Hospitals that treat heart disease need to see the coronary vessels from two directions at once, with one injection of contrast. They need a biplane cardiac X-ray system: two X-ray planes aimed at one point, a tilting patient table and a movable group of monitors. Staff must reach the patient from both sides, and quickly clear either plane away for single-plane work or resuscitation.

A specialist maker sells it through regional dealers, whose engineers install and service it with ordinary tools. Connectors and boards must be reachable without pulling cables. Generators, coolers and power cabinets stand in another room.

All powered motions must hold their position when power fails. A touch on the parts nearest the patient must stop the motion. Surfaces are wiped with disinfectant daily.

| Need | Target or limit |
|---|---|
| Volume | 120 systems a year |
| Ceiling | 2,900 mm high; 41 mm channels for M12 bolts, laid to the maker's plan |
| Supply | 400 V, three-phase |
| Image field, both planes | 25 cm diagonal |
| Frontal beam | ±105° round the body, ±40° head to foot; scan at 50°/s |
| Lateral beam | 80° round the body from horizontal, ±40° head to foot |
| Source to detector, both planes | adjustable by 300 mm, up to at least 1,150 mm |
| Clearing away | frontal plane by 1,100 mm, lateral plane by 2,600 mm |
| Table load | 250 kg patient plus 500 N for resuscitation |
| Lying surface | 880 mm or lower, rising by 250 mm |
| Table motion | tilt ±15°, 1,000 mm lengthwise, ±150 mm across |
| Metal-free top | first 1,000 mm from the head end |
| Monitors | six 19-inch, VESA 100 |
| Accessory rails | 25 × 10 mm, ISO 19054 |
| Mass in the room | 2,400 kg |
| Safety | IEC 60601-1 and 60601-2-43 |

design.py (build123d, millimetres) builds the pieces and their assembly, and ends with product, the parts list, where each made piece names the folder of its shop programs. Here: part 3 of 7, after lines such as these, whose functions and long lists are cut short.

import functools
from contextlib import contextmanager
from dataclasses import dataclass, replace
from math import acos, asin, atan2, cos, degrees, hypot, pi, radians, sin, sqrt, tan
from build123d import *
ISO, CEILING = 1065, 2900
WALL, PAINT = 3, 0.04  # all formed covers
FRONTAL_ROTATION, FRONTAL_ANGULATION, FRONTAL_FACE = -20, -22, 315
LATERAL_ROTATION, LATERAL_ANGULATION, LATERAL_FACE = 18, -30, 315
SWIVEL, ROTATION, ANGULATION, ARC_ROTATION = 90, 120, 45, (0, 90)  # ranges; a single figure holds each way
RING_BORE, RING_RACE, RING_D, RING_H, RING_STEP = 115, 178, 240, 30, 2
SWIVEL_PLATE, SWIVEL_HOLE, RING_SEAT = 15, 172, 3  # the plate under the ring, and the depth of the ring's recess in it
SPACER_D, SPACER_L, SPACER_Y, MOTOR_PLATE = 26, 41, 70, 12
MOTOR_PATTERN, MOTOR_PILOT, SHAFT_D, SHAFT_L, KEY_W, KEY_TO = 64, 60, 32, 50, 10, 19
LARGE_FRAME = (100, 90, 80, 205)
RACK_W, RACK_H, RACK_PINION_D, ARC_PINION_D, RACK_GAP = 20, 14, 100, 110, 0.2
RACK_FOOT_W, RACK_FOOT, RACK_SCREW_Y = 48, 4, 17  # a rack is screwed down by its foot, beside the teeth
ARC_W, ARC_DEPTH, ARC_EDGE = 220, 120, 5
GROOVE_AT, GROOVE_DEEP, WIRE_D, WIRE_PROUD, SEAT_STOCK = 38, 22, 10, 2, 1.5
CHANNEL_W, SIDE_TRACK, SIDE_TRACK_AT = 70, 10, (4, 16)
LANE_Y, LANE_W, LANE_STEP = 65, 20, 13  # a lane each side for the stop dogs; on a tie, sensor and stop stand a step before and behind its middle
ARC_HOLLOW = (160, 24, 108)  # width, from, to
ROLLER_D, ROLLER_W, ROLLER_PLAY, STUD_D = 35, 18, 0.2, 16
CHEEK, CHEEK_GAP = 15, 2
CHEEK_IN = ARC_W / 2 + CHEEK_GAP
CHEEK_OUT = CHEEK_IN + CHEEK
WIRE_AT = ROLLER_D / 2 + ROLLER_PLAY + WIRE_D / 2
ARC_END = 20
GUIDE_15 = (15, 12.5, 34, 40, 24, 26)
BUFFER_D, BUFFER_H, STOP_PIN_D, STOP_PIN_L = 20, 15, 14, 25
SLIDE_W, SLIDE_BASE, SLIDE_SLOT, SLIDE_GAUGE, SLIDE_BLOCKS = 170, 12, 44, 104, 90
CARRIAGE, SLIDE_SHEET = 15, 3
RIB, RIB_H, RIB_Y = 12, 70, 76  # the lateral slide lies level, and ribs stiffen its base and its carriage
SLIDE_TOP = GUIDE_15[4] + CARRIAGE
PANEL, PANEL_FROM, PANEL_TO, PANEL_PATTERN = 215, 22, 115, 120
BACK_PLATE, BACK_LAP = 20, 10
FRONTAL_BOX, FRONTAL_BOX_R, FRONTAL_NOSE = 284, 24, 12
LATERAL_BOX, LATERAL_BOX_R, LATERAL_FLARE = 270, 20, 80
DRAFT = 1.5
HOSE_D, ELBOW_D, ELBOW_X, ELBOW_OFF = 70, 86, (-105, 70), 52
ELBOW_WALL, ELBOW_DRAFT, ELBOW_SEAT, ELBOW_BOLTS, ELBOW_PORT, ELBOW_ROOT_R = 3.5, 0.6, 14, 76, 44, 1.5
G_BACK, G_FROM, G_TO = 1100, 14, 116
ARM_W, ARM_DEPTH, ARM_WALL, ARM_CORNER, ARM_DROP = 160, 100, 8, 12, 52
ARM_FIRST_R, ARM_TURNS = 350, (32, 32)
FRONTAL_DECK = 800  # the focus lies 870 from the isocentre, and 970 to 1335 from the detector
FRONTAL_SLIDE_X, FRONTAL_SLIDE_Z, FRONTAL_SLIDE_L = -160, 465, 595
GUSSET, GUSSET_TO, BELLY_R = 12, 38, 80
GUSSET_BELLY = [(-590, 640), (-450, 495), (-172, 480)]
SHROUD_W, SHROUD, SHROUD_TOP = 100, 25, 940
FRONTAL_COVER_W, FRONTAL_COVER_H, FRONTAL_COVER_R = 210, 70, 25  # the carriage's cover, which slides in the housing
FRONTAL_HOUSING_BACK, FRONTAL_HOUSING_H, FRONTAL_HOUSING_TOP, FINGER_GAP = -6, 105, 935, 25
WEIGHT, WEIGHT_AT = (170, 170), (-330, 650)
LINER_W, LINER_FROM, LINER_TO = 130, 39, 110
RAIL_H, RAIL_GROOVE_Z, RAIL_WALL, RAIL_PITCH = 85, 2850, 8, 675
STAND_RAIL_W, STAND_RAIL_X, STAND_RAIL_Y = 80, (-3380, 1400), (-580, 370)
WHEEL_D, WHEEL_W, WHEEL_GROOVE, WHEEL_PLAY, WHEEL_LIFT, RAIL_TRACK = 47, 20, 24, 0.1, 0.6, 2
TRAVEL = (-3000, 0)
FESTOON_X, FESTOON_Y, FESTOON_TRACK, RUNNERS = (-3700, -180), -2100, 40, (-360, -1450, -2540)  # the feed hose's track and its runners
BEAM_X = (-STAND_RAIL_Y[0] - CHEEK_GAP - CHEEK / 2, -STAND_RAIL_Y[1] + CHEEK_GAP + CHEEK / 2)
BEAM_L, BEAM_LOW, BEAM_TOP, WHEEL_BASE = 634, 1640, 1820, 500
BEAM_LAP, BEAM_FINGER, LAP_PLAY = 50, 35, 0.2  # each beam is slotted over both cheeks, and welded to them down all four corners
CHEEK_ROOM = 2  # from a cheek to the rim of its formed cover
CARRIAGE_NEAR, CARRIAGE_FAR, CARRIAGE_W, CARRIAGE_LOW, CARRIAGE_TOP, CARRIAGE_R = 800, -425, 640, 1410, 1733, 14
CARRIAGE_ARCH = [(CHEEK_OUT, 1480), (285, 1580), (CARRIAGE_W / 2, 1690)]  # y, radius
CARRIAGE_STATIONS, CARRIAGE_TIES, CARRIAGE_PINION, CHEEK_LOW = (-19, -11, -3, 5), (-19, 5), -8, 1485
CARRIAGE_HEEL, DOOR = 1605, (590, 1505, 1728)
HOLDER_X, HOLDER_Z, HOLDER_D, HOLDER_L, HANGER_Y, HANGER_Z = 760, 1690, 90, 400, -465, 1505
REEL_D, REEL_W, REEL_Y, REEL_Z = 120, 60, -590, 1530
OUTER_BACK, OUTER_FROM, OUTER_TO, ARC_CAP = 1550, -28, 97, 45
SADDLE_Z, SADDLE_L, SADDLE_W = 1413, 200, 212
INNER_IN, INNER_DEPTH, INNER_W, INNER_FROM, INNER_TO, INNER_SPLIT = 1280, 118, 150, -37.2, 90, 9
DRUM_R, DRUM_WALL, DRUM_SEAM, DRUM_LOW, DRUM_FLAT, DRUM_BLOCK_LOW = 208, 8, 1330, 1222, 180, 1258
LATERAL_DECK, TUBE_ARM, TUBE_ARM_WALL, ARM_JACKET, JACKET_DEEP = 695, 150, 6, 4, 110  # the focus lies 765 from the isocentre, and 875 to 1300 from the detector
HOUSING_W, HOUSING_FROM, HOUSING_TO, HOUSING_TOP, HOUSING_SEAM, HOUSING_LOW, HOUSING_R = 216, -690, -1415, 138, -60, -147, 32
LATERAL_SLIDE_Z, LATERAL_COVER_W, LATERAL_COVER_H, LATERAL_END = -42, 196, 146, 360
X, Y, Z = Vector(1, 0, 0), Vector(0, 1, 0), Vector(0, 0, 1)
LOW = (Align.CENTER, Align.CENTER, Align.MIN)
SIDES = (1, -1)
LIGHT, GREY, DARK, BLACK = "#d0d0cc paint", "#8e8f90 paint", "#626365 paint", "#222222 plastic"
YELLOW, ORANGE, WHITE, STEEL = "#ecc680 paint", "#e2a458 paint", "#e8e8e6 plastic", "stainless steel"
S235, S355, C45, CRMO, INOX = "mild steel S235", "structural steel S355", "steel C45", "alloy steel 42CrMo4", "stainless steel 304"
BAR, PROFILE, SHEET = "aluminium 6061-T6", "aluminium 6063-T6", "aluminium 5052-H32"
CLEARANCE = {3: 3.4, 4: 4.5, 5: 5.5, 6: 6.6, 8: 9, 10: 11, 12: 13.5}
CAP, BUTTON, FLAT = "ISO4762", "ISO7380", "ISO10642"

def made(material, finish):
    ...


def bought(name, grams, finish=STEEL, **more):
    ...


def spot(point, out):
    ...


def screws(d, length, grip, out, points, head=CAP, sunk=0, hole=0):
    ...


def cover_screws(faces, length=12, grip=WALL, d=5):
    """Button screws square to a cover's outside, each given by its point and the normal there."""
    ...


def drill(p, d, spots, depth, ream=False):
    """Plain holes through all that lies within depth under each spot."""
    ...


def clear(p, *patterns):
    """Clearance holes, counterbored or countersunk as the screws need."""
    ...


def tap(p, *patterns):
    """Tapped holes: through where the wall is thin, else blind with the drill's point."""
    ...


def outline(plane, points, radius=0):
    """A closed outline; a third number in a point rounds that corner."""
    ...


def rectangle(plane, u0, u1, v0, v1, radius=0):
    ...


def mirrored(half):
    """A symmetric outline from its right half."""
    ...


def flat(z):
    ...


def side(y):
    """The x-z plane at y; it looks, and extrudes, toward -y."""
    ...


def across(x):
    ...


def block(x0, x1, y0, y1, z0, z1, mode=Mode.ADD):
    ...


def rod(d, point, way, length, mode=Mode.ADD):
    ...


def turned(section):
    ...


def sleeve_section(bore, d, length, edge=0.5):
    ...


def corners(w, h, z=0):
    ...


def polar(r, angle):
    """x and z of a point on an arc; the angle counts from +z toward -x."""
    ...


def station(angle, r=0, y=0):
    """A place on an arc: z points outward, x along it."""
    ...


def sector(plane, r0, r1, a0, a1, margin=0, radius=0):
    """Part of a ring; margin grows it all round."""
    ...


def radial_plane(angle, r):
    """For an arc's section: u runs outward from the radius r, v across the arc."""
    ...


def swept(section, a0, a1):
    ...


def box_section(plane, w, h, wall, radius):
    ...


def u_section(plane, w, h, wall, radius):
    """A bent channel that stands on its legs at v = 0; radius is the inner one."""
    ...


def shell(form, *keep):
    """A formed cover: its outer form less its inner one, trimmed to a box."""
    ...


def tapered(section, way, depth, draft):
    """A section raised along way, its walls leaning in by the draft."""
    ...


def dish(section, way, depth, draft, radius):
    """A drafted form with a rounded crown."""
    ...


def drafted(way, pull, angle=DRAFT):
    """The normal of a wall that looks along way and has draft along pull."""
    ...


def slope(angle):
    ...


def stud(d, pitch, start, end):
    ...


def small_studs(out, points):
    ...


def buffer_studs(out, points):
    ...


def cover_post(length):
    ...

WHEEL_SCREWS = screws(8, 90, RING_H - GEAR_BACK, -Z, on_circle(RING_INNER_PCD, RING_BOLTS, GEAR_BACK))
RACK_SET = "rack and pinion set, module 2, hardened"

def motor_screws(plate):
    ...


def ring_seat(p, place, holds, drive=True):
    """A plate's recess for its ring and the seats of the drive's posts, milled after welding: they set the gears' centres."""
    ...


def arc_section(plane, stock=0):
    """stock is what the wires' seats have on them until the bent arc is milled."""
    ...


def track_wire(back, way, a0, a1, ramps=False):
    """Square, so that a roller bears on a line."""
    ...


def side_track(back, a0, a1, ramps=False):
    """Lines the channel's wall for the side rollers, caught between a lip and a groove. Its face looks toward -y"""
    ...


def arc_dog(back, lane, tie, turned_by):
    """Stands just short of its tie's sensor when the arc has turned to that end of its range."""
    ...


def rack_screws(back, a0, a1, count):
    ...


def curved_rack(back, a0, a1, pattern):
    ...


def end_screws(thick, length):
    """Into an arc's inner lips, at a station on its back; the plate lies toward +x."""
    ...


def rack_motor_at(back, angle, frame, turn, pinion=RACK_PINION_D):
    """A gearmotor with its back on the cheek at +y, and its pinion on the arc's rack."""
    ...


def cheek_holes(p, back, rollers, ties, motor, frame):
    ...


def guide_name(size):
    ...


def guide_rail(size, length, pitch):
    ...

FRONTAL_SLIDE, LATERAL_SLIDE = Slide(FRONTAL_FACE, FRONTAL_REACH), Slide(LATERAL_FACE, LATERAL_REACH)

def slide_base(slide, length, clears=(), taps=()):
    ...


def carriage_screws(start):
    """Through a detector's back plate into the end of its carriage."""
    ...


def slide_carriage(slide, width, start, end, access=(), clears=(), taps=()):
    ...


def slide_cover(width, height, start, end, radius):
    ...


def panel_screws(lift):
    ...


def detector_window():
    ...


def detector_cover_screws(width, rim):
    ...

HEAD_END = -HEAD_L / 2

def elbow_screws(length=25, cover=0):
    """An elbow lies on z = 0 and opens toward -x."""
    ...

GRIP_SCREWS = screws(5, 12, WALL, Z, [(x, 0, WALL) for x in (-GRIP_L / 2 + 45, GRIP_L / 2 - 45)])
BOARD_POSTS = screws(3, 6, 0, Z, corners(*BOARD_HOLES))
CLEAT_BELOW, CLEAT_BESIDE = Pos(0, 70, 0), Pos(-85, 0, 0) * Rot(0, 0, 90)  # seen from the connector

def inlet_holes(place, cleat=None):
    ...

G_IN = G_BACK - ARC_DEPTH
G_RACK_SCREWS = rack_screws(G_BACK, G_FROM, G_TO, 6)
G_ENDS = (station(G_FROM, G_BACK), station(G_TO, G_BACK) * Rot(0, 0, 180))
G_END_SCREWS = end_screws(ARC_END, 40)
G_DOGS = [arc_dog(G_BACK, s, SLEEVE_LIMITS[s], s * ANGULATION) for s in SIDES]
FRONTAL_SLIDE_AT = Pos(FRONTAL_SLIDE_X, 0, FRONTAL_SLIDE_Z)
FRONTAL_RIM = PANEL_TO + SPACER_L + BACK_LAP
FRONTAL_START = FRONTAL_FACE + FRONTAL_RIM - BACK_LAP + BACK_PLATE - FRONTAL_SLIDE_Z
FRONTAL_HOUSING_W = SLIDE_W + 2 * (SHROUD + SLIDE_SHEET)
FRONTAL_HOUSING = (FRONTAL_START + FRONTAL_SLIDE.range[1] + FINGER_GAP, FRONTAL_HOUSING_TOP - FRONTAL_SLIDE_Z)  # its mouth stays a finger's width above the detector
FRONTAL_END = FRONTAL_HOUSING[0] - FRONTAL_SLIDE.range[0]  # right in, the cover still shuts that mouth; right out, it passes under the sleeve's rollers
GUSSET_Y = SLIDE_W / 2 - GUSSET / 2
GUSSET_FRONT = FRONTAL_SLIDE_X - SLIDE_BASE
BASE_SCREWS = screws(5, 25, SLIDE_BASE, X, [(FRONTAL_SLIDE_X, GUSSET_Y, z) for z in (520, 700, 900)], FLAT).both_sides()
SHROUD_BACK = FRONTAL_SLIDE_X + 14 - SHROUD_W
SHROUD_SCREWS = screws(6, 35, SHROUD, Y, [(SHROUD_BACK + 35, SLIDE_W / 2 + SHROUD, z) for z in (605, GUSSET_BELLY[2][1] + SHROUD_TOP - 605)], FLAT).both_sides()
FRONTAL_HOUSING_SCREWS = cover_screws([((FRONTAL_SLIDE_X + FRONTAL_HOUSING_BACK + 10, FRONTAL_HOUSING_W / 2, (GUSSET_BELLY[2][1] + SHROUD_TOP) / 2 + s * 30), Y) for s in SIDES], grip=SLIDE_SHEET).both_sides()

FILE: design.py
FRONTAL_GRIPS = [Location(Plane((SHROUD_BACK + 35, s * (SLIDE_W / 2 + SHROUD), 605), x_dir=Z, z_dir=Y * s)) for s in SIDES]
LINER_SCREWS = screws(4, 10, WALL, -Z, [(0, 0, G_IN - WALL - 0.02)], BUTTON).at(*(station(a) for a in (LINER_FROM + 2, 75, LINER_TO - 2)))
G_ELBOW_AT = station(27, 925, SLIDE_W / 2) * Rot(-90, 0, 0)
G_PORT = 31
FRONTAL_ANCHOR = small_studs(X, [(0, 0, 0)]).at(Pos(WEIGHT_AT[0] + WEIGHT[0] / 2, 14, WEIGHT_AT[1] + 75))
WEIGHT_SCREWS = screws(10, 35, GUSSET, Y, [(WEIGHT_AT[0] - 20, SLIDE_W / 2, WEIGHT_AT[1] + s * 60) for s in SIDES], FLAT).both_sides()
CAP_SCREWS = screws(4, 12, WALL, -X, [(GUSSET_FRONT - WALL, s * 70, 1025) for s in SIDES], BUTTON)


@made(PROFILE, GREY)
def make_g_arc():
    with BuildPart() as p:
        swept(arc_section(radial_plane(G_FROM, G_BACK)), G_FROM, G_TO)
        tap(p, G_RACK_SCREWS, G_END_SCREWS.at(*G_ENDS), LINER_SCREWS, *G_DOGS)
        drill(p, 50, [station(G_PORT, G_IN) * Rot(180, 0, 0)], ARC_DEPTH - ARC_HOLLOW[2])
    return p.part


@made("spring steel", STEEL)
def make_g_outer_wire():
    return track_wire(G_BACK, 1, G_FROM, G_TO, ramps=True)


@made("spring steel", STEEL)
def make_g_inner_wire():
    return track_wire(G_BACK, -1, G_FROM, G_TO, ramps=True)


@made("spring steel", STEEL)
def make_g_side_track():
    return side_track(G_BACK, G_FROM, G_TO, ramps=True)


@bought(RACK_SET, 7200, "blackened steel")
def make_g_rack():
    return curved_rack(G_BACK, G_FROM, G_TO, G_RACK_SCREWS)


def g_end_plate(port):
    """Shuts the tracks' seats, and leaves the ways of rollers, pinion and dogs open."""
    w, neck, floor, lip = ARC_W / 2, ARC_W / 2 - GROOVE_DEEP - 2, RACK_H + 2, GROOVE_AT + WIRE_AT
    ear = [(neck, WIRE_AT - GROOVE_AT, 3), (w - ARC_EDGE, WIRE_AT - GROOVE_AT, 2), (w - ARC_EDGE, 0, 2), (LANE_Y + LANE_W / 2, 0, 2), (LANE_Y + LANE_W / 2, -floor, 2)]
    horn = [(LANE_Y - LANE_W / 2, -floor, 2), (LANE_Y - LANE_W / 2, 0, 2), (CHANNEL_W / 2 + 4, 0, 2), (CHANNEL_W / 2 + 4, -floor, 2)]
    with BuildPart() as p:
        extrude(outline(Plane.YZ, mirrored([(w, -ARC_DEPTH - 4, 10), (w, -lip, 2), (neck, -lip, 3), *ear, *horn])), ARC_END)
        if port:
            rod(60, (0, 0, -ARC_DEPTH + ARM_DEPTH / 2), X, ARC_END, Mode.SUBTRACT)
        clear(p, G_END_SCREWS)
    return p.part


@made(SHEET, GREY)
def make_g_end_plate():
    return g_end_plate(False)


@made(SHEET, LIGHT)
def make_arm_flange():
    return g_end_plate(True)


def arm_path():
    """The lower arm's start, and the straight and the second radius that bring it square onto the tube head."""
    start = (G_ENDS[1] * Pos(ARC_END, 0, ARM_DEPTH / 2 - ARC_DEPTH)).position
    steep, dip = radians(sum(ARM_TURNS)), radians(ARM_TURNS[1])
    ahead = HEAD_END - start.X - ARM_FIRST_R * (sin(steep) - sin(dip))
    drop = start.Z + FRONTAL_DECK + ARM_DROP - ARM_FIRST_R * (cos(dip) - cos(steep))
    radius = (ahead * sin(dip) - drop * cos(dip)) / (1 - cos(dip))
    return start, (ahead - radius * sin(dip)) / cos(dip), radius


def arm_line():
    start, straight, radius = arm_path()
    with BuildLine() as line:
        first = JernArc((start.X, start.Z), drafted(X, -Y, sum(ARM_TURNS)), ARM_FIRST_R, ARM_TURNS[0])
        middle = Line(first @ 1, first @ 1 + first % 1 * straight)
        JernArc(middle @ 1, middle % 1, radius, ARM_TURNS[1])
    return Plane.XZ * line.wire()


@made(PROFILE, LIGHT)
def make_lower_arm():
    line = arm_line()
    with BuildPart() as p:
        sweep(box_section(Plane(line @ 0, x_dir=-Y, z_dir=line % 0), ARM_W, ARM_DEPTH, ARM_WALL, ARM_CORNER), line)
    return p.part


def detector_gusset(way):
    top = polar(G_IN, G_FROM + 1)
    with BuildPart() as p:
        with BuildSketch(side(way * GUSSET_Y)):
            with BuildLine():
                Polyline(polar(G_IN, GUSSET_TO), *GUSSET_BELLY, (GUSSET_FRONT, top[1] - 20), (top[0] + 15, top[1] - 20), top)
                RadiusArc(top, polar(G_IN, GUSSET_TO), -G_IN)
            make_face()
            fillet([vertices().sort_by_distance((*point, 0))[0] for point in GUSSET_BELLY[:2]], BELLY_R)
        extrude(amount=GUSSET / 2, both=True)
        clear(p, WEIGHT_SCREWS)
        tap(p, BASE_SCREWS, SHROUD_SCREWS, elbow_screws().at(G_ELBOW_AT))
        drill(p, ELBOW_PORT, [G_ELBOW_AT], GUSSET)
    return p.part


@made(SHEET, DARK)
def make_far_gusset():
    return detector_gusset(1)


@made(SHEET, DARK)
def make_near_gusset():
    return detector_gusset(-1)


BELLY_LINE = [polar(G_IN - 2, GUSSET_TO), *GUSSET_BELLY[:2], (GUSSET_BELLY[2][0] - 14, GUSSET_BELLY[2][1] + 1)]


@made(SHEET, DARK)
def make_gusset_belly():
    with BuildPart() as p:
        with BuildSketch(Plane.XZ):
            with BuildLine():
                FilletPolyline(*BELLY_LINE, radius=BELLY_R)
                offset(amount=SLIDE_SHEET, side=Side.LEFT)
            make_face()
        extrude(amount=SLIDE_W / 2 - GUSSET, both=True)
    return p.part


@made(S235, DARK)
def make_balance_weight():
    with BuildPart() as p:
        extrude(rectangle(Plane.XZ, *(WEIGHT_AT[0] + s * WEIGHT[0] / 2 for s in (-1, 1)), *(WEIGHT_AT[1] + s * WEIGHT[1] / 2 for s in (-1, 1))), SLIDE_W / 2 - GUSSET, both=True)
        tap(p, WEIGHT_SCREWS, FRONTAL_ANCHOR)
    return p.part


@made(BAR, LIGHT)
def make_slide_shroud():
    """Drawn at +y; turned over, the same bar serves at -y."""
    with BuildPart() as p:
        extrude(outline(flat(GUSSET_BELLY[2][1]), [(SHROUD_BACK, SLIDE_W / 2), (SHROUD_BACK + SHROUD_W, SLIDE_W / 2), (SHROUD_BACK + SHROUD_W, SLIDE_W / 2 + SHROUD), (SHROUD_BACK, SLIDE_W / 2 + SHROUD)]), SHROUD_TOP - GUSSET_BELLY[2][1])
        clear(p, SHROUD_SCREWS)
        tap(p, GRIP_SCREWS.at(FRONTAL_GRIPS[0], SHROUD_FLIP * FRONTAL_GRIPS[1]), FRONTAL_HOUSING_SCREWS)
    return p.part


SHROUD_FLIP = Pos(0, 0, GUSSET_BELLY[2][1] + SHROUD_TOP) * Rot(180, 0, 0)


@made("PA12", DARK)
def make_slide_cap():
    """Shuts the top of the slide over its motor."""
    low, top, back = SHROUD_TOP + 20, FRONTAL_SLIDE_Z + FRONTAL_SLIDE_L, -212
    with BuildPart() as p:
        extrude(outline(Plane.XZ, [(back, low), (GUSSET_FRONT, low), (GUSSET_FRONT, top), (back, top, 15)]), SLIDE_W / 2 - 1, both=True)
        block(back + WALL, GUSSET_FRONT - WALL, WALL + 1 - SLIDE_W / 2, SLIDE_W / 2 - 1 - WALL, low, top - 8, Mode.SUBTRACT)
        block(back + WALL, GUSSET_FRONT, -42, 42, low, top - 6, Mode.SUBTRACT)
        for s in CAP_SCREWS.spots:
            rod(9, s.position, -X, 60, Mode.SUBTRACT)
        clear(p, CAP_SCREWS)
    return p.part


@made("ABS", YELLOW)
def make_arc_liner():
    with BuildPart() as p:
        extrude(sector(Plane.XZ, G_IN - WALL, G_IN, LINER_FROM, LINER_TO), LINER_W / 2, both=True)
        clear(p, LINER_SCREWS)
    return p.part


@bought(guide_name(GUIDE_15), 620)
def make_frontal_slide_rail():
    return guide_rail(GUIDE_15, FRONTAL_SLIDE.rail, FRONTAL_SLIDE.pitch)


@made(BAR, LIGHT)
def make_frontal_slide_base():
    back = FRONTAL_SLIDE_AT.inverse()
    return slide_base(FRONTAL_SLIDE, FRONTAL_SLIDE_L, [BASE_SCREWS.at(back)], [CAP_SCREWS.at(back)])


@made(BAR, LIGHT)
def make_frontal_carriage():
    return slide_carriage(FRONTAL_SLIDE, FRONTAL_COVER_W, FRONTAL_START, FRONTAL_END, BASE_SCREWS.at(FRONTAL_SLIDE_AT.inverse()).spots)


@made(SHEET, LIGHT)
def make_frontal_slide_cover():
    return slide_cover(FRONTAL_COVER_W, FRONTAL_COVER_H, FRONTAL_START, FRONTAL_END, FRONTAL_COVER_R)


@made(SHEET, LIGHT)
def make_frontal_slide_housing():
    """Stands still on the shrouds, and keeps rails and spindle covered while the carriage runs in."""
    low, top = FRONTAL_HOUSING
    with BuildPart() as p:
        extrude(u_section(Plane((FRONTAL_HOUSING_BACK, 0, low), x_dir=-Y, z_dir=Z), FRONTAL_HOUSING_W, FRONTAL_HOUSING_H, SLIDE_SHEET, FRONTAL_COVER_R), top - low)
        clear(p, FRONTAL_HOUSING_SCREWS.at(FRONTAL_SLIDE_AT.inverse()))
    return p.part


FRONTAL_DETECTOR_AT = Pos(0, 0, FRONTAL_FACE)
FRONTAL_BOX_SCREWS = detector_cover_screws(FRONTAL_BOX, FRONTAL_RIM)


@made(BAR, DARK)
def make_frontal_back_plate():
    half = FRONTAL_BOX / 2 - WALL - BACK_LAP * slope(DRAFT) - 0.05
    with BuildPart() as p:
        extrude(rectangle(flat(FRONTAL_RIM - BACK_LAP), -half, half, -half, half, FRONTAL_BOX_R - WALL), BACK_PLATE)
        rod(20, (-95, 0, FRONTAL_RIM - BACK_LAP), Z, BACK_PLATE, Mode.SUBTRACT)
        clear(p, panel_screws(SPACER_L), carriage_screws(FRONTAL_START).at(FRONTAL_DETECTOR_AT.inverse() * FRONTAL_SLIDE_AT))
        tap(p, FRONTAL_BOX_SCREWS)
    return p.part


@functools.cache
def frontal_box_form(inset):
    r = FRONTAL_BOX_R
    half = FRONTAL_BOX / 2 - r + 40 * slope(DRAFT)
    with BuildPart() as p:
        add(tapered(rectangle(flat(FRONTAL_RIM + 40), -half, half, -half, half), -Z, FRONTAL_RIM + 40 - r, DRAFT))
        chamfer(p.edges().group_by(Axis.Z)[0], FRONTAL_NOSE)
        offset(amount=r - inset, kind=Kind.ARC)
    return p.part


@made("ABS", YELLOW)
def make_frontal_detector_cover():
    with BuildPart() as p:
        shell(frontal_box_form, -FRONTAL_BOX, FRONTAL_BOX, -FRONTAL_BOX, FRONTAL_BOX, -1, FRONTAL_RIM)
        extrude(detector_window(), 10, both=True, mode=Mode.SUBTRACT)
        clear(p, FRONTAL_BOX_SCREWS)
    return p.part


# ======================================================================================================================
# Ceiling rails. A rail runs along x, hangs under the ceiling, and has its grooved face at y = 0, looking toward -y.
# ======================================================================================================================

RAIL_LOW = CEILING - RAIL_H
TREAD = WHEEL_D / 2 + WHEEL_PLAY
TRAVEL_PINION = SHAFT_L - RACK_W - 5
TRAVEL_RACK_Y = -BEAM_X[1] - CHEEK / 2 + TRAVEL_PINION + RACK_W / 2
TRAVEL_RACK_X = (TRAVEL[0] - 160, TRAVEL[1] + 100)
TRAVEL_RACK_SCREWS = screws(5, 12, RACK_FOOT, -Z, [(TRAVEL_RACK_X[0] + 30 + k * (TRAVEL_RACK_X[1] - TRAVEL_RACK_X[0] - 60) / 8, TRAVEL_RACK_Y + RACK_SCREW_Y, RAIL_LOW - RACK_FOOT) for k in range(9)], BUTTON, hole=7)
STAND_RAIL_MIDDLE, STAND_RAIL_L = sum(STAND_RAIL_X) / 2, STAND_RAIL_X[1] - STAND_RAIL_X[0]
FAR_RAIL_AT = Pos(STAND_RAIL_MIDDLE, STAND_RAIL_Y[1], 0)
NEAR_RAIL_AT = Pos(STAND_RAIL_MIDDLE, STAND_RAIL_Y[0], 0) * Rot(0, 0, 180)

def grooved_section(plane, width, low, high, groove_z, track=0):
    """A hollow rail with a groove for the wheels, and two slots that show as lines along it."""
    g0, g1 = groove_z - TREAD - track, groove_z + WHEEL_D / 2 + WHEEL_LIFT
    slots = [point for z in (low + 0.3 * (high - low), low + 0.7 * (high - low)) for point in ((width, z - 4), (width - 3, z - 4), (width - 3, z + 4), (width, z + 4))]
    rim = [(0, low), (width - 4, low), (width, low + 4), *slots, (width, high), (0, high), (0, g1), (WHEEL_GROOVE, g1), (WHEEL_GROOVE, g0), (0, g0)]
    return outline(plane, rim) - rectangle(plane, WHEEL_GROOVE + RAIL_WALL, width - RAIL_WALL, low + RAIL_WALL, high - RAIL_WALL, 3)


def end_stop_screws(points):
    """The buffers that the wheels run against stand on the groove's floor."""
    return buffer_studs(-Y, [(x, WHEEL_GROOVE, z) for x, z in points])


def ceiling_rail(width, length, *patterns, track=0):
    count = int(length // RAIL_PITCH) + 1
    with BuildPart() as p:
        extrude(grooved_section(Plane.YZ, width, RAIL_LOW, CEILING, RAIL_GROOVE_Z, track), length / 2, both=True)
        fixings = [Pos((k - (count - 1) / 2) * RAIL_PITCH, (width + WHEEL_GROOVE) / 2, CEILING) for k in range(count)]
        drill(p, CLEARANCE[12], fixings, RAIL_WALL)  # for M12 bolts into 41 mm ceiling channel
        drill(p, 22, [place * Pos(0, 0, -RAIL_H) * Rot(180, 0, 0) for place in fixings], RAIL_WALL)
        tap(p, *patterns)
    return p.part


WHEEL_STOP = (WHEEL_D + BUFFER_D) / 2
TRAVEL_STOPS = [(TRAVEL[0] - WHEEL_BASE / 2 - WHEEL_STOP, RAIL_GROOVE_Z), (TRAVEL[1] + WHEEL_BASE / 2 + WHEEL_STOP, RAIL_GROOVE_Z)]
TRAVEL_BUFFERS = end_stop_screws(TRAVEL_STOPS).at(Pos(0, STAND_RAIL_Y[1], 0))


@made(PROFILE, GREY)
def make_near_stand_rail():
    return ceiling_rail(STAND_RAIL_W, STAND_RAIL_L, track=RAIL_TRACK)


@made(PROFILE, GREY)
def make_far_stand_rail():
    return ceiling_rail(STAND_RAIL_W, STAND_RAIL_L, TRAVEL_BUFFERS.at(FAR_RAIL_AT.inverse()), TRAVEL_RACK_SCREWS.at(FAR_RAIL_AT.inverse()), track=RAIL_TRACK)


@made("spring steel", STEEL)
def make_rail_track():
    """Bonded into a stand rail's groove, under the wheels"""
    with BuildPart() as p:
        block(-STAND_RAIL_L / 2, STAND_RAIL_L / 2, 1, WHEEL_GROOVE - 1, RAIL_GROOVE_Z - TREAD - RAIL_TRACK, RAIL_GROOVE_Z - TREAD)
    return p.part


@bought(RACK_SET, 8500, GREY)
def make_travel_rack():
    with BuildPart() as p:
        block(*TRAVEL_RACK_X, TRAVEL_RACK_Y - RACK_W / 2, TRAVEL_RACK_Y + RACK_W / 2, RAIL_LOW - RACK_H, RAIL_LOW)
        block(*TRAVEL_RACK_X, TRAVEL_RACK_Y, TRAVEL_RACK_Y + RACK_FOOT_W / 2, RAIL_LOW - RACK_FOOT, RAIL_LOW)
        clear(p, TRAVEL_RACK_SCREWS)
    return p.part


@bought("steel track roller 47 x 20, sealed, with sprung thrust ball, stud M16x1.5", 330, threads=stud(STUD_D, 1.5, -CHEEK, -CHEEK - 11))
def make_rail_wheel():
    end = CHEEK_GAP + WHEEL_GROOVE - WHEEL_PLAY
    with BuildPart() as p:
        turned([(0, -CHEEK - 11), (STUD_D / 2 - 1, -CHEEK - 11), (STUD_D / 2, -CHEEK - 10), (STUD_D / 2, 0), (13, 0), (13, end - 2 - WHEEL_W), (WHEEL_D / 2, end - 2 - WHEEL_W, 1), (WHEEL_D / 2, end - 2, 1), (6, end - 2), (4, end), (0, end)])
    return p.part


FESTOON = "festoon system: C-track 40 x 40 with end clamp, runners and saddles for a 70 mm hose"
FESTOON_LOW = CEILING - FESTOON_TRACK
RUNNER_HOSE_Z, END_CLAMP_X = FESTOON_LOW - 55, FESTOON_X[0] + 20
CEILING_SOCKET_AT = Pos(FESTOON_X[0] - 200, FESTOON_Y, CEILING) * Rot(180, 0, 0)  # where the ceiling stand's leads are plugged in


def hose_saddle(x, y):
    block(x - 20, x + 20, y - 4, y + 4, RUNNER_HOSE_Z, FESTOON_LOW + 3)
    rod(HOSE_D + 16, (x - 20, y, RUNNER_HOSE_Z), X, 40)
    rod(HOSE_D + 4, (x - 20, y, RUNNER_HOSE_Z), X, 40, Mode.SUBTRACT)


@bought(FESTOON, 8500, "zinc steel")
def make_festoon_track():
    half = FESTOON_TRACK / 2
    with BuildPart() as p:
        block(*FESTOON_X, FESTOON_Y - half, FESTOON_Y + half, FESTOON_LOW, CEILING)
        block(END_CLAMP_X + 30, FESTOON_X[1] - 10, FESTOON_Y - half + 2, FESTOON_Y + half - 2, FESTOON_LOW + 2, CEILING - 2, Mode.SUBTRACT)
        block(END_CLAMP_X + 30, FESTOON_X[1] - 10, FESTOON_Y - 6, FESTOON_Y + 6, FESTOON_LOW, FESTOON_LOW + 2, Mode.SUBTRACT)
        hose_saddle(END_CLAMP_X, FESTOON_Y)
    return p.part


@bought(FESTOON, 450, GREY)
def make_hose_runner():
    half = FESTOON_TRACK / 2 - 2.1
    with BuildPart() as p:
        block(-40, 40, -half, half, FESTOON_LOW + 2.05, CEILING - 2.1)
        hose_saddle(0, 0)
    return p.part


def wheel_holes(p, spots):
    drill(p, STUD_D, spots, CHEEK, ream=True)


# ======================================================================================================================
# Ceiling carriage
# ======================================================================================================================

LATERAL_FRAME = Pos(0, 0, ISO) * Rot(0, 0, -90)
ARC_MOTOR_AT = rack_motor_at(OUTER_BACK, CARRIAGE_PINION, LARGE_FRAME, 0, ARC_PINION_D)
TRAVEL_MOTOR_AT = Location(Plane((BEAM_X[1] + CHEEK / 2, 60, RAIL_LOW - RACK_H - RACK_GAP - RACK_PINION_D / 2 - ISO), x_dir=Y, z_dir=-X))
CARRIAGE_BOARD_AT = Location(Plane((BEAM_X[1] + CHEEK / 2, 200, 1715), x_dir=-Y, z_dir=X))  # behind the foot-end cover, which no leads run through
CARRIAGE_SOCKET_AT = Location(Plane((BEAM_X[0] - CHEEK / 2, 200, 1700), x_dir=Y, z_dir=-X))
NEAR_IN, FAR_IN = CARRIAGE_NEAR - WALL, CARRIAGE_FAR + WALL
CARRIAGE_COVER_SCREWS = cover_screws([((x, CARRIAGE_W / 2, z), Y) for x in BEAM_X for z in (1682, 1715)], 16, d=6).both_sides()
FASCIA_SCREWS = cover_screws([((x, CARRIAGE_W / 2, 1780), Y) for x in BEAM_X], 16, d=6).both_sides()
END_STRIP_SCREWS = [cover_screws([((x, CHEEK_IN + CHEEK / 2, z), X * s) for z in zs]).both_sides() for s, x, zs in ((1, CARRIAGE_NEAR, (1470,)), (-1, CARRIAGE_FAR, (CARRIAGE_HEEL + 20,)))]
DOOR_SCREWS = cover_screws([((CARRIAGE_NEAR + WALL, CHEEK_IN + CHEEK / 2, z), X) for z in (1540, 1615)], 16, 2 * WALL).both_sides()
HOLDER_PLATE = 10
HOLDER_SCREWS = screws(6, 25, HOLDER_PLATE + WALL, -Y, [(BEAM_X[0], -CARRIAGE_W / 2 - HOLDER_PLATE, z) for z in (1682, 1715)])


def beam_wheels(k):
    return [spot((BEAM_X[k] + SIDES[k] * CHEEK / 2, s * WHEEL_BASE / 2, RAIL_GROOVE_Z - ISO), X * SIDES[k]) for s in SIDES]


@made(S355, GREY)
def make_carriage_cheek():
    """Drawn at +y; the same plate serves at -y."""
    nose, tail = polar(CHEEK_LOW, -24), polar(CHEEK_LOW, 7)
    with BuildPart() as p:
        with BuildSketch(side(CHEEK_OUT)):
            with BuildLine():
                Polyline(tail, (FAR_IN + CARRIAGE_HEEL - tail[1] + 5, tail[1]), (FAR_IN, CARRIAGE_HEEL + 5), (FAR_IN, BEAM_LOW), (NEAR_IN, BEAM_LOW), (NEAR_IN, CARRIAGE_LOW + 30), (nose[0] + 60, CARRIAGE_LOW + 5), nose)
                ThreePointArc(nose, polar(CHEEK_LOW, 0), tail)
            make_face()
        extrude(amount=CHEEK)
        rod(50, (690, CHEEK_IN, 1570), Y, CHEEK, Mode.SUBTRACT)
        cheek_holes(p, OUTER_BACK, CARRIAGE_STATIONS, CARRIAGE_TIES, ARC_MOTOR_AT, LARGE_FRAME)
        tap(p, *END_STRIP_SCREWS, DOOR_SCREWS)
    return p.part


def carriage_beam(k):
    low, inner, outer, finger = BEAM_LOW - BEAM_LAP, CHEEK_IN, CHEEK_OUT + LAP_PLAY, CHEEK_OUT + BEAM_FINGER
    lap = [(inner, low), (inner, BEAM_LOW), (outer, BEAM_LOW), (outer, low), (finger, low, 10), (finger + BEAM_LAP, BEAM_LOW, 10)]
    with BuildPart() as p:
        extrude(outline(across(BEAM_X[k]), mirrored([*lap, (BEAM_L / 2 - 40, BEAM_LOW), (BEAM_L / 2, BEAM_LOW + 28), (BEAM_L / 2, BEAM_TOP)])), CHEEK / 2, both=True)
        if k:
            rod(MOTOR_PILOT + 0.5, TRAVEL_MOTOR_AT.position, -X, CHEEK, Mode.SUBTRACT)
            clear(p, motor_screws(CHEEK).at(TRAVEL_MOTOR_AT))
            tap(p, BOARD_POSTS.at(CARRIAGE_BOARD_AT))
        else:
            rod(50, (BEAM_X[0] - CHEEK, 0, 1690), X, 2 * CHEEK, Mode.SUBTRACT)
            tap(p, *inlet_holes(CARRIAGE_SOCKET_AT, CLEAT_BESIDE))
        wheel_holes(p, beam_wheels(k))
        tap(p, CARRIAGE_COVER_SCREWS, FASCIA_SCREWS)
    return p.part


@made(S355, GREY)
def make_near_carriage_beam():
    return carriage_beam(0)


@made(S355, GREY)
def make_far_carriage_beam():
    return carriage_beam(1)


@functools.cache
def carriage_form(inset):
    """The half at +y: a box whose underside is arched over the outer arc."""
    r, start = CARRIAGE_R, CHEEK_OUT - 40
    grow = 40 * slope(DRAFT) - r
    (y0, r0), (y1, r1), (y2, r2) = CARRIAGE_ARCH
    lines = [(Vector(y0, r0), Vector(y1 - y0, r1 - r0).normalized()), (Vector(y1, r1), Vector(y2 - y1, r2 - r1).normalized())]
    (a, u), (b, v) = [(point + Vector(-way.Y, way.X) * r, way) for point, way in lines]
    knee = a + u * ((b - a).cross(v).Z / u.cross(v).Z)
    first, last = a - u * 80, b + v * 200
    with BuildPart() as p:
        far, top, heel = CARRIAGE_FAR - grow, CARRIAGE_TOP + 60, CARRIAGE_HEEL - grow * tan(radians(22.5))
        corners = [(far, heel), (far + heel - CARRIAGE_LOW + grow, CARRIAGE_LOW - grow), (CARRIAGE_NEAR + grow, CARRIAGE_LOW - grow), (CARRIAGE_NEAR + grow, top), (far, top)]
        add(tapered(outline(side(start), corners), Y, CARRIAGE_W / 2 - start - r, DRAFT))
        revolve(outline(Plane.XY, [(0, first.X), (first.Y, first.X), (knee.Y, knee.X, 30 - r), (last.Y, last.X), (0, last.X)]).rotate(Axis.Y, 90), Axis.Y, mode=Mode.SUBTRACT)
        offset(amount=r - inset, kind=Kind.ARC)
    return p.part


def carriage_cover(way):
    with BuildPart() as p:
        shell(carriage_form, 2 * CARRIAGE_FAR, 2 * CARRIAGE_NEAR, CHEEK_OUT + CHEEK_ROOM, CARRIAGE_W, 0, CARRIAGE_TOP)
        if way < 0:
            mirror(about=Plane.XZ, mode=Mode.REPLACE)
            drill(p, 60, [spot((HOLDER_X - 10, -CARRIAGE_W / 2, HOLDER_Z), -Y)], WALL)
            drill(p, 15, [place * Pos(0, 0, -HOLDER_PLATE) for place in HOLDER_SCREWS.spots], WALL)
        clear(p, CARRIAGE_COVER_SCREWS)
    return p.part


@made("ABS", GREY)
def make_foot_carriage_cover():
    return carriage_cover(1)


@made("ABS", GREY)
def make_head_carriage_cover():
    return carriage_cover(-1)


@made("ABS", GREY)
def make_carriage_fascia():
    with BuildPart() as p:
        extrude(rectangle(side(CARRIAGE_W / 2), BEAM_X[1] - CHEEK / 2, BEAM_X[0] + CHEEK / 2, CARRIAGE_TOP + 0.5, BEAM_TOP - 5, 3), WALL)
        clear(p, FASCIA_SCREWS)
    return p.part


def end_strip(x, low, *patterns):
    with BuildPart() as p:
        extrude(rectangle(across(x), -CHEEK_OUT, CHEEK_OUT, low, CARRIAGE_TOP), WALL)
        clear(p, *patterns)
    return p.part


@made("ABS", GREY)
def make_near_end_strip():
    return end_strip(NEAR_IN, CARRIAGE_LOW + 20, END_STRIP_SCREWS[0], DOOR_SCREWS)


@made("ABS", GREY)
def make_far_end_strip():
    return end_strip(CARRIAGE_FAR, CARRIAGE_HEEL, END_STRIP_SCREWS[1])


@made("ABS", GREY)
def make_carriage_door():
    with BuildPart() as p:
        extrude(rectangle(across(CARRIAGE_NEAR), -DOOR[0] / 2, DOOR[0] / 2, *DOOR[1:], 6), WALL)
        clear(p, DOOR_SCREWS)
    return p.part


HOLDER_FACE = -CARRIAGE_W / 2 - HOLDER_PLATE
HOLDER_PORT = spot((HOLDER_X, HOLDER_FACE - HOLDER_L + 35, HOLDER_Z - HOLDER_D / 2), -Z)
REEL_X = HOLDER_X + 8
REEL_EYE = Vector(REEL_X + REEL_W / 2, REEL_Y + REEL_D / 2 - 10, REEL_Z - REEL_D / 2 + 10)
HANGER_SCREWS = screws(6, 20, 8, X, [(HOLDER_X + 16, HANGER_Y, HANGER_Z + s * 20) for s in SIDES])


@made(S235, GREY)
def make_hose_bracket():
    with BuildPart() as p:
        extrude(rectangle(side(-CARRIAGE_W / 2), BEAM_X[0] - 22, HOLDER_X + HOLDER_D / 2 + 8, HOLDER_Z - HOLDER_D / 2 - 8, CARRIAGE_TOP, 10), HOLDER_PLATE)
        rod(HOLDER_D - 26, (HOLDER_X, HOLDER_FACE, HOLDER_Z), Y, HOLDER_PLATE, Mode.SUBTRACT)
        clear(p, HOLDER_SCREWS)
    return p.part


@bought("distance washer 6.4 x 14 x 3", 3, "zinc steel")
def make_distance_washer():
    """Lets the hose bracket clamp on steel, through the cover"""
    with BuildPart() as p:
        turned(sleeve_section(6.4, 14, WALL, 0.3))
    return p.part


@made(S235, GREY)
def make_hose_holder():
    with BuildPart() as p:
        rod(HOLDER_D, (HOLDER_X, HOLDER_FACE, HOLDER_Z), -Y, HOLDER_L)
        rod(HOLDER_D - 6, (HOLDER_X, HOLDER_FACE, HOLDER_Z), -Y, HOLDER_L, Mode.SUBTRACT)
        drill(p, ELBOW_PORT, [HOLDER_PORT], 3)
    return p.part


@made(S235, GREY)
def make_hose_hanger():
    with BuildPart() as p:
        extrude(rectangle(across(HOLDER_X - 4), HANGER_Y - 45, HANGER_Y + 45, HANGER_Z - 40, HOLDER_Z - HOLDER_D / 2, 0), 12)
        tap(p, HANGER_SCREWS)
    return p.part


@bought("spring balancer 8 to 10 kg, 2 m of rope, with a hose sling", 1800, GREY)
def make_hose_balancer():
    """Holds the hose's middle up, and pays it out as the arcs turn."""
    with BuildPart() as p:
        block(REEL_X, REEL_X + 8, REEL_Y, HANGER_Y + 20, HANGER_Z - 35, HANGER_Z + 35)
        with Locations(spot((REEL_X, REEL_Y, REEL_Z), X)):
            Cylinder(REEL_D / 2, REEL_W, align=LOW)
        fillet(p.edges().filter_by(GeomType.CIRCLE).sort_by(Axis.X)[-1], 12)
        rod(36, (REEL_X, REEL_Y, REEL_Z), X, REEL_W + 8)
        rod(18, REEL_EYE, Z, 40)
        clear(p, HANGER_SCREWS)
    return p.part


# ======================================================================================================================
# Outer arc. The origin is the isocentre, and the hub lies on +z.
# ======================================================================================================================

OUTER_IN = OUTER_BACK - ARC_DEPTH
OUTER_RACK_SCREWS = rack_screws(OUTER_BACK, OUTER_FROM, OUTER_TO, 9)
OUTER_ENDS = (station(OUTER_FROM, OUTER_BACK), station(OUTER_TO, OUTER_BACK) * Rot(0, 0, 180))
ARC_CAP_SCREWS = replace(end_screws(ARC_CAP, 70), head=FLAT)
OUTER_DOGS = [arc_dog(OUTER_BACK, s, CARRIAGE_TIES[0], -end) for s, end in zip(SIDES, ARC_ROTATION)]
HUB_SWIVEL_AT = Pos(0, 0, SADDLE_Z - RING_H) * Rot(0, 0, 90)
HUB_SADDLE_SCREWS = screws(10, 50, 14, -Z, [(x, 92, SADDLE_Z) for x in (-80, -35, 35, 80)], FLAT).both_sides()  # into the arc's solid lips


@made(PROFILE, LIGHT)
def make_outer_arc():
    with BuildPart() as p:
        swept(arc_section(radial_plane(OUTER_FROM, OUTER_BACK)), OUTER_FROM, OUTER_TO)
        tap(p, OUTER_RACK_SCREWS, ARC_CAP_SCREWS.at(*OUTER_ENDS), HUB_SADDLE_SCREWS, *OUTER_DOGS)
    return p.part


@made("spring steel", STEEL)
def make_arc_outer_wire():
    return track_wire(OUTER_BACK, 1, OUTER_FROM, OUTER_TO)


@made("spring steel", STEEL)
def make_arc_inner_wire():
    return track_wire(OUTER_BACK, -1, OUTER_FROM, OUTER_TO)


@made("spring steel", STEEL)
def make_arc_side_track():
    return side_track(OUTER_BACK, OUTER_FROM, OUTER_TO)


@bought(RACK_SET, 12400, "#1c1c1c paint")
def make_arc_rack():
    return curved_rack(OUTER_BACK, OUTER_FROM, OUTER_TO, OUTER_RACK_SCREWS)


@made(BAR, LIGHT)
def make_arc_cap():
    """Shuts the grooves, so that the arc cannot leave its rollers."""
    with BuildPart() as p:
        extrude(rectangle(Plane.YZ, -ARC_W / 2, ARC_W / 2, -ARC_DEPTH - 4, 0, 10), ARC_CAP)
        clear(p, ARC_CAP_SCREWS)
    return p.part


@made(BAR, DARK)
def make_hub_saddle():
    """Bolted on, so that neither it nor the arc loses its temper or its shape to a weld."""
    with BuildPart() as p:
        extrude(rectangle(Plane.XZ, -SADDLE_L / 2, SADDLE_L / 2, SADDLE_Z, OUTER_BACK), SADDLE_W / 2, both=True)
        rod(2 * OUTER_IN, (0, -ARC_W, 0), Y, 2 * ARC_W, Mode.INTERSECT)
        clear(p, HUB_SADDLE_SCREWS)
        tap(p, WHEEL_SCREWS.at(HUB_SWIVEL_AT))
    return p.part


# ======================================================================================================================
# Inner arc. The origin is the isocentre, the hub lies on +z, and the beam runs along -x.
# ======================================================================================================================

DRUM_TOP = SADDLE_Z - RING_H
DRUM_IN = DRUM_R - DRUM_WALL
DRUM_GAP = degrees(asin((INNER_W / 2 + 0.5) / DRUM_IN))
TOE_X, TOE_LOW = 128, 1335  # the blocks reach under the plate
TOE_SCREWS = screws(10, 40, SWIVEL_PLATE + RING_SEAT, Z, [(x, y, DRUM_TOP + RING_SEAT) for x in (139, 164) for y in (-50, 0, 50)], FLAT)
DRUM_ENDS = [Rot(0, 0, 90 - 90 * s) for s in SIDES]
DISH_POSTS = [(s * 95, -130, DRUM_LOW) for s in SIDES]
DISH_SCREWS = cover_screws([(point, -Z) for point in DISH_POSTS])
LATERAL_HEAD_AT = Location(Plane((LATERAL_DECK, 0, 0), x_dir=-Z, z_dir=-X))
TUBE_ARM_X = LATERAL_DECK + 6
JACKET_X = TUBE_ARM_X + TUBE_ARM + ARM_JACKET
LATERAL_SLIDE_AT = Location(Plane((HOUSING_FROM, 0, LATERAL_SLIDE_Z), x_dir=Z, z_dir=-X))
LATERAL_SLIDE_L = HOUSING_FROM - HOUSING_TO - 12
LATERAL_RIM = PANEL_TO + BACK_LAP
LATERAL_START = LATERAL_FACE + PANEL_TO + BACK_PLATE + HOUSING_FROM
LATERAL_DETECTOR_AT = Location(Plane((-LATERAL_FACE, 0, 0), x_dir=Z, z_dir=-X))
LATERAL_BOX_SCREWS = detector_cover_screws(LATERAL_BOX, LATERAL_RIM)
FOOT_SCREWS = screws(10, 35, SLIDE_BASE, -Z, [(-INNER_IN - x, s * 45, LATERAL_SLIDE_Z - SLIDE_BASE) for s in SIDES for x in (30, 88)])
HOUSING_STRIP = (HOUSING_W - SLIDE_W) / 2 - SLIDE_SHEET
HOUSING_SCREWS = screws(5, 35, SLIDE_SHEET + HOUSING_STRIP, Y, [(x, HOUSING_W / 2, LATERAL_SLIDE_Z - SLIDE_BASE / 2) for x in (-740, -1040, -1340)], BUTTON).both_sides()
TRAY_POSTS = screws(6, 10, 0, -Z, [(x, y, LATERAL_SLIDE_Z - SLIDE_BASE) for x, y in ((-780, 35), (-1080, -35))])
TRAY_SCREWS = cover_screws([((s.position.X, s.position.Y, HOUSING_LOW), -Z) for s in TRAY_POSTS.spots], d=6)
HOUSING_END_SCREWS = screws(5, 16, 9, -X, [(HOUSING_TO + 3, s * 45, LATERAL_SLIDE_Z - SLIDE_BASE / 2) for s in SIDES], BUTTON)
ARM_PORT, HOUSING_PORT = INNER_FROM + 2, INNER_TO - 3
LATERAL_GRIPS = [station(79, INNER_IN + 0.62 * INNER_DEPTH, s * INNER_W / 2) * Rot(-90 * s, 0, 0) * Rot(0, 0, 180) for s in SIDES]
LATERAL_ELBOW_AT = station(-27, INNER_IN + INNER_DEPTH / 2, -INNER_W / 2) * Rot(90, 0, 0) * Rot(0, 0, 150)
BASE_RIB, CARRIAGE_RIB = (20, LATERAL_SLIDE_L - 12), (LATERAL_START + 5, LATERAL_END - 5)
BASE_RIB_SCREWS = screws(6, 30, SLIDE_BASE, X, [(0, RIB_Y, z) for z in (35, 150, 300, 450, 590, 615, 685)], FLAT).both_sides()
CARRIAGE_RIB_SCREWS = screws(6, 30, CARRIAGE, -X, [(GUIDE_15[4], RIB_Y, z) for z in (-220, -60, 100, 220, 295, 345)], FLAT).both_sides()
CARRIAGE_ANCHOR = small_studs(Z, [(0, 0, 0)]).at(Location(Plane((SLIDE_TOP, -27, LATERAL_END - 18), x_dir=Z, z_dir=X)))
ARC_ANCHOR = small_studs(Z, [(0, 0, 0)]).at(station(INNER_TO - 1.4, INNER_IN, 27) * Rot(180, 0, 0))


def inner_arc(a0, a1):
    swept(box_section(radial_plane(a0, INNER_IN + INNER_DEPTH / 2), INNER_DEPTH, INNER_W, ARM_WALL, ARM_CORNER), a0, a1)


@made(PROFILE, LIGHT)
def make_tube_side_arc():
    with BuildPart() as p:
        inner_arc(INNER_FROM, -INNER_SPLIT)
        tap(p, elbow_screws().at(LATERAL_ELBOW_AT))
        drill(p, ELBOW_PORT, [LATERAL_ELBOW_AT], ARM_WALL)
        drill(p, 50, [station(ARM_PORT, INNER_IN) * Rot(180, 0, 0)], ARM_WALL)
    return p.part


@made(PROFILE, LIGHT)
def make_detector_side_arc():
    with BuildPart() as p:
        inner_arc(INNER_SPLIT, INNER_TO)
        tap(p, GRIP_SCREWS.at(*LATERAL_GRIPS), ARC_ANCHOR)
        drill(p, 30, [station(HOUSING_PORT, INNER_IN) * Rot(180, 0, 0)], ARM_WALL)
    return p.part


@made(BAR, LIGHT)
def make_drum_block():
    """Drawn at +x: joins an arc to the drum."""
    with BuildPart() as p:
        toe = [(DRUM_FLAT, DRUM_TOP - SWIVEL_PLATE), (TOE_X, DRUM_TOP - SWIVEL_PLATE), (TOE_X, TOE_LOW), (DRUM_FLAT, TOE_LOW)]
        extrude(outline(Plane.XZ, [(DRUM_FLAT, DRUM_BLOCK_LOW), (DRUM_BLOCK_LOW * slope(INNER_SPLIT), DRUM_BLOCK_LOW), (DRUM_TOP * slope(INNER_SPLIT), DRUM_TOP), (DRUM_FLAT, DRUM_TOP), *toe]), INNER_W / 2, both=True)
        drill(p, 50, [spot((DRUM_FLAT, 0, 1305), -X)], 60)
        tap(p, TOE_SCREWS)
    return p.part


@made(S355, LIGHT)
def make_drum_plate():
    with BuildPart() as p:
        with BuildSketch(flat(DRUM_TOP + RING_SEAT)):
            Circle(DRUM_IN)
            Rectangle(2 * DRUM_FLAT - 1, 2 * DRUM_R, mode=Mode.INTERSECT)
            Circle(SWIVEL_HOLE / 2, mode=Mode.SUBTRACT)
        extrude(amount=-SWIVEL_PLATE - RING_SEAT)
        ring_seat(p, HUB_SWIVEL_AT, corners(220, 240))
        clear(p, TOE_SCREWS.at(*DRUM_ENDS))
    return p.part


@made(S235, LIGHT)
def make_drum_wall():
    with BuildPart() as p:
        extrude(sector(flat(DRUM_SEAM), DRUM_IN, DRUM_R, DRUM_GAP - 90, 90 - DRUM_GAP), DRUM_TOP - DRUM_SEAM)
    return p.part


@made(S235, LIGHT)
def make_dish_post():
    with BuildPart() as p:
        rod(16, (0, 0, DRUM_LOW + WALL), Z, DRUM_TOP - SWIVEL_PLATE - DRUM_LOW - WALL)
        tap(p, DISH_SCREWS.at(Pos(-DISH_POSTS[0][0], -DISH_POSTS[0][1], 0)))
    return p.part


@functools.cache
def drum_form(inset):
    with BuildSketch(flat(DRUM_SEAM + 40)) as s:
        Circle(DRUM_R + 40 * slope(DRAFT) - inset)
    return dish(s.sketch.face(), -Z, DRUM_SEAM + 40 - DRUM_LOW - inset, DRAFT, 14 - inset)


DRUM_NOTCH = (INNER_W + 3, DRUM_BLOCK_LOW - 2)


@made("ABS", LIGHT)
def make_drum_dish():
    with BuildPart() as p:
        shell(drum_form, -2 * DRUM_R, 2 * DRUM_R, -2 * DRUM_R, 2 * DRUM_R, 0, DRUM_SEAM - 2)
        block(-2 * DRUM_R, 2 * DRUM_R, -DRUM_NOTCH[0] / 2, DRUM_NOTCH[0] / 2, DRUM_NOTCH[1], DRUM_TOP, Mode.SUBTRACT)
        clear(p, DISH_SCREWS)
    return p.part


ARM_TOP = [(x, sqrt(INNER_IN**2 - x**2)) for x in (TUBE_ARM_X, polar(INNER_IN, INNER_FROM)[0])]
ARM_MITRE = degrees(atan2(ARM_TOP[0][1] - ARM_TOP[1][1], ARM_TOP[1][0] - ARM_TOP[0][0]))


@made(PROFILE, GREY)
def make_tube_arm():
    with BuildPart() as p:
        extrude(box_section(Plane((TUBE_ARM_X + TUBE_ARM / 2, 0, -HEAD_END)), TUBE_ARM, INNER_W, TUBE_ARM_WALL, 10), INNER_IN)
        split(bisect_by=Plane((ARM_TOP[0][0], 0, ARM_TOP[0][1]), z_dir=drafted(Z, X, ARM_MITRE)), keep=Keep.BOTTOM)
    return p.part


JACKET_TOP = [(x, sqrt((INNER_IN + INNER_DEPTH) ** 2 - x**2)) for x in (JACKET_X - JACKET_DEEP, JACKET_X - ARM_JACKET - 10)]


@made(SHEET, LIGHT)
def make_arm_jacket():
    """Wraps the tube arm and the arc's end."""
    with BuildPart() as p:
        extrude(u_section(Plane((JACKET_X - JACKET_DEEP, 0, 1 - HEAD_END), x_dir=-Y, z_dir=Z), INNER_W + 2 * ARM_JACKET, JACKET_DEEP, ARM_JACKET, 10), INNER_IN)
        extrude(outline(Plane.XZ, [(JACKET_TOP[0][0], 0), (2 * JACKET_X, 0), (2 * JACKET_X, JACKET_TOP[1][1]), JACKET_TOP[1], JACKET_TOP[0]]), INNER_W, both=True, mode=Mode.INTERSECT)
    return p.part


@made(BAR, LIGHT)
def make_slide_foot():
    with BuildPart() as p:
        block(-INNER_IN - INNER_DEPTH, -INNER_IN - 12, -INNER_W / 2, INNER_W / 2, LATERAL_SLIDE_Z, 0)
        tap(p, FOOT_SCREWS)
    return p.part


@bought(guide_name(GUIDE_15), 700)
def make_lateral_slide_rail():
    return guide_rail(GUIDE_15, LATERAL_SLIDE.rail, LATERAL_SLIDE.pitch)


@made(BAR, LIGHT)
def make_lateral_slide_base():
    back = LATERAL_SLIDE_AT.inverse()
    return slide_base(LATERAL_SLIDE, LATERAL_SLIDE_L, [FOOT_SCREWS.at(back), BASE_RIB_SCREWS], [s.at(back) for s in (HOUSING_SCREWS, TRAY_POSTS, HOUSING_END_SCREWS)])


@made(BAR, LIGHT)
def make_lateral_carriage():
    return slide_carriage(LATERAL_SLIDE, LATERAL_COVER_W, LATERAL_START, LATERAL_END, clears=[CARRIAGE_RIB_SCREWS], taps=[CARRIAGE_ANCHOR])


def slide_rib(x, high, span, pattern):
    """Drawn at +y; the same bar serves at -y"""
    with BuildPart() as p:
        block(x, x + high, RIB_Y - RIB / 2, RIB_Y + RIB / 2, *span)
        tap(p, pattern)
    return p.part


@made(BAR, "aluminium")
def make_base_rib():
    return slide_rib(-SLIDE_BASE, -RIB_H, BASE_RIB, BASE_RIB_SCREWS)


@made(BAR, "aluminium")
def make_carriage_rib():
    return slide_rib(SLIDE_TOP, RIB_H, CARRIAGE_RIB, CARRIAGE_RIB_SCREWS)


@made(SHEET, LIGHT)
def make_lateral_slide_cover():
    return slide_cover(LATERAL_COVER_W, LATERAL_COVER_H, LATERAL_START, LATERAL_END, HOUSING_R - 8)


@made(BAR, "aluminium")
def make_housing_strip():
    with BuildPart() as p:
        block(HOUSING_TO + 20, HOUSING_FROM - 10, SLIDE_W / 2, SLIDE_W / 2 + HOUSING_STRIP, LATERAL_SLIDE_Z - SLIDE_BASE, LATERAL_SLIDE_Z)
        clear(p, HOUSING_SCREWS)
    return p.part


@made(SHEET, LIGHT)
def make_slide_housing():
    with BuildPart() as p:
        extrude(u_section(Plane((HOUSING_TO, 0, HOUSING_SEAM), x_dir=Y, z_dir=X), HOUSING_W, HOUSING_TOP - HOUSING_SEAM, SLIDE_SHEET, HOUSING_R - SLIDE_SHEET), HOUSING_FROM - HOUSING_TO)
        block(HOUSING_TO, 10 - INNER_IN, -INNER_W / 2 - 1, INNER_W / 2 + 1, 0, 2 * HOUSING_TOP, Mode.SUBTRACT)
        clear(p, HOUSING_SCREWS)
    return p.part


@made("ABS", LIGHT)
def make_housing_end():
    half = HOUSING_W / 2 - SLIDE_SHEET - 0.3
    with BuildPart() as p:
        extrude(outline(across(HOUSING_TO + 3), mirrored([(half, HOUSING_SEAM), (half, HOUSING_TOP - SLIDE_SHEET - 0.3, HOUSING_R - SLIDE_SHEET)])), 9)
        clear(p, HOUSING_END_SCREWS)
    return p.part


@functools.cache
def tray_form(inset):
    grow = 40 * slope(DRAFT) - inset
    section = rectangle(flat(HOUSING_SEAM + 40), HOUSING_TO - grow, HOUSING_FROM + grow, -HOUSING_W / 2 - grow, HOUSING_W / 2 + grow, 30 - inset)
    return dish(section, -Z, HOUSING_SEAM + 40 - HOUSING_LOW - inset, DRAFT, 24 - inset)


@made("ABS", DARK)
def make_housing_tray():
    with BuildPart() as p:
        shell(tray_form, 2 * HOUSING_TO, 0, -HOUSING_W, HOUSING_W, 2 * HOUSING_LOW, HOUSING_SEAM - 0.5)
        clear(p, TRAY_SCREWS)
    return p.part


COVER_POST = 90


@bought(f"hexagon cover post M6 x {COVER_POST}, male and female", 55, "zinc steel", threads=stud(6, 1, 0, -10))
def make_cover_post():
    return cover_post(COVER_POST)


@functools.cache
def lateral_box_form(inset):
    """Its lower side flares out toward the back."""
    r, past = LATERAL_BOX_R, 40
    half = LATERAL_BOX / 2 - r + past * slope(DRAFT)
    low = lambda z: -LATERAL_BOX / 2 + r - LATERAL_FLARE * (z - r) / (LATERAL_RIM - r)
    with BuildPart() as p:
        add(tapered(rectangle(flat(LATERAL_RIM + past), -2 * LATERAL_BOX, half, -half, half), -Z, LATERAL_RIM + past - r, DRAFT))
        split(bisect_by=Plane((low(r), 0, r), z_dir=(LATERAL_RIM - r, 0, LATERAL_FLARE)), keep=Keep.TOP)
        offset(amount=r - inset, kind=Kind.ARC)
    return p.part


@made("ABS", YELLOW)
def make_lateral_detector_cover():
    with BuildPart() as p:
        shell(lateral_box_form, -2 * LATERAL_BOX, LATERAL_BOX, -LATERAL_BOX, LATERAL_BOX, -1, LATERAL_RIM)
        extrude(detector_window(), 10, both=True, mode=Mode.SUBTRACT)
        clear(p, LATERAL_BOX_SCREWS)
    return p.part


@made(BAR, YELLOW)
def make_lateral_back_plate():
    half, low = LATERAL_BOX / 2 - WALL - BACK_LAP * slope(DRAFT) - 0.05, -LATERAL_BOX / 2 - LATERAL_FLARE + 8
    with BuildPart() as p:
        extrude(rectangle(flat(PANEL_TO), low, half, -half, half, LATERAL_BOX_R), BACK_PLATE)
        rod(20, (100, 0, PANEL_TO), Z, BACK_PLATE, Mode.SUBTRACT)
        clear(p, panel_screws(0), carriage_screws(LATERAL_START).at(LATERAL_DETECTOR_AT.inverse() * LATERAL_SLIDE_AT))
        tap(p, LATERAL_BOX_SCREWS)
    return p.part
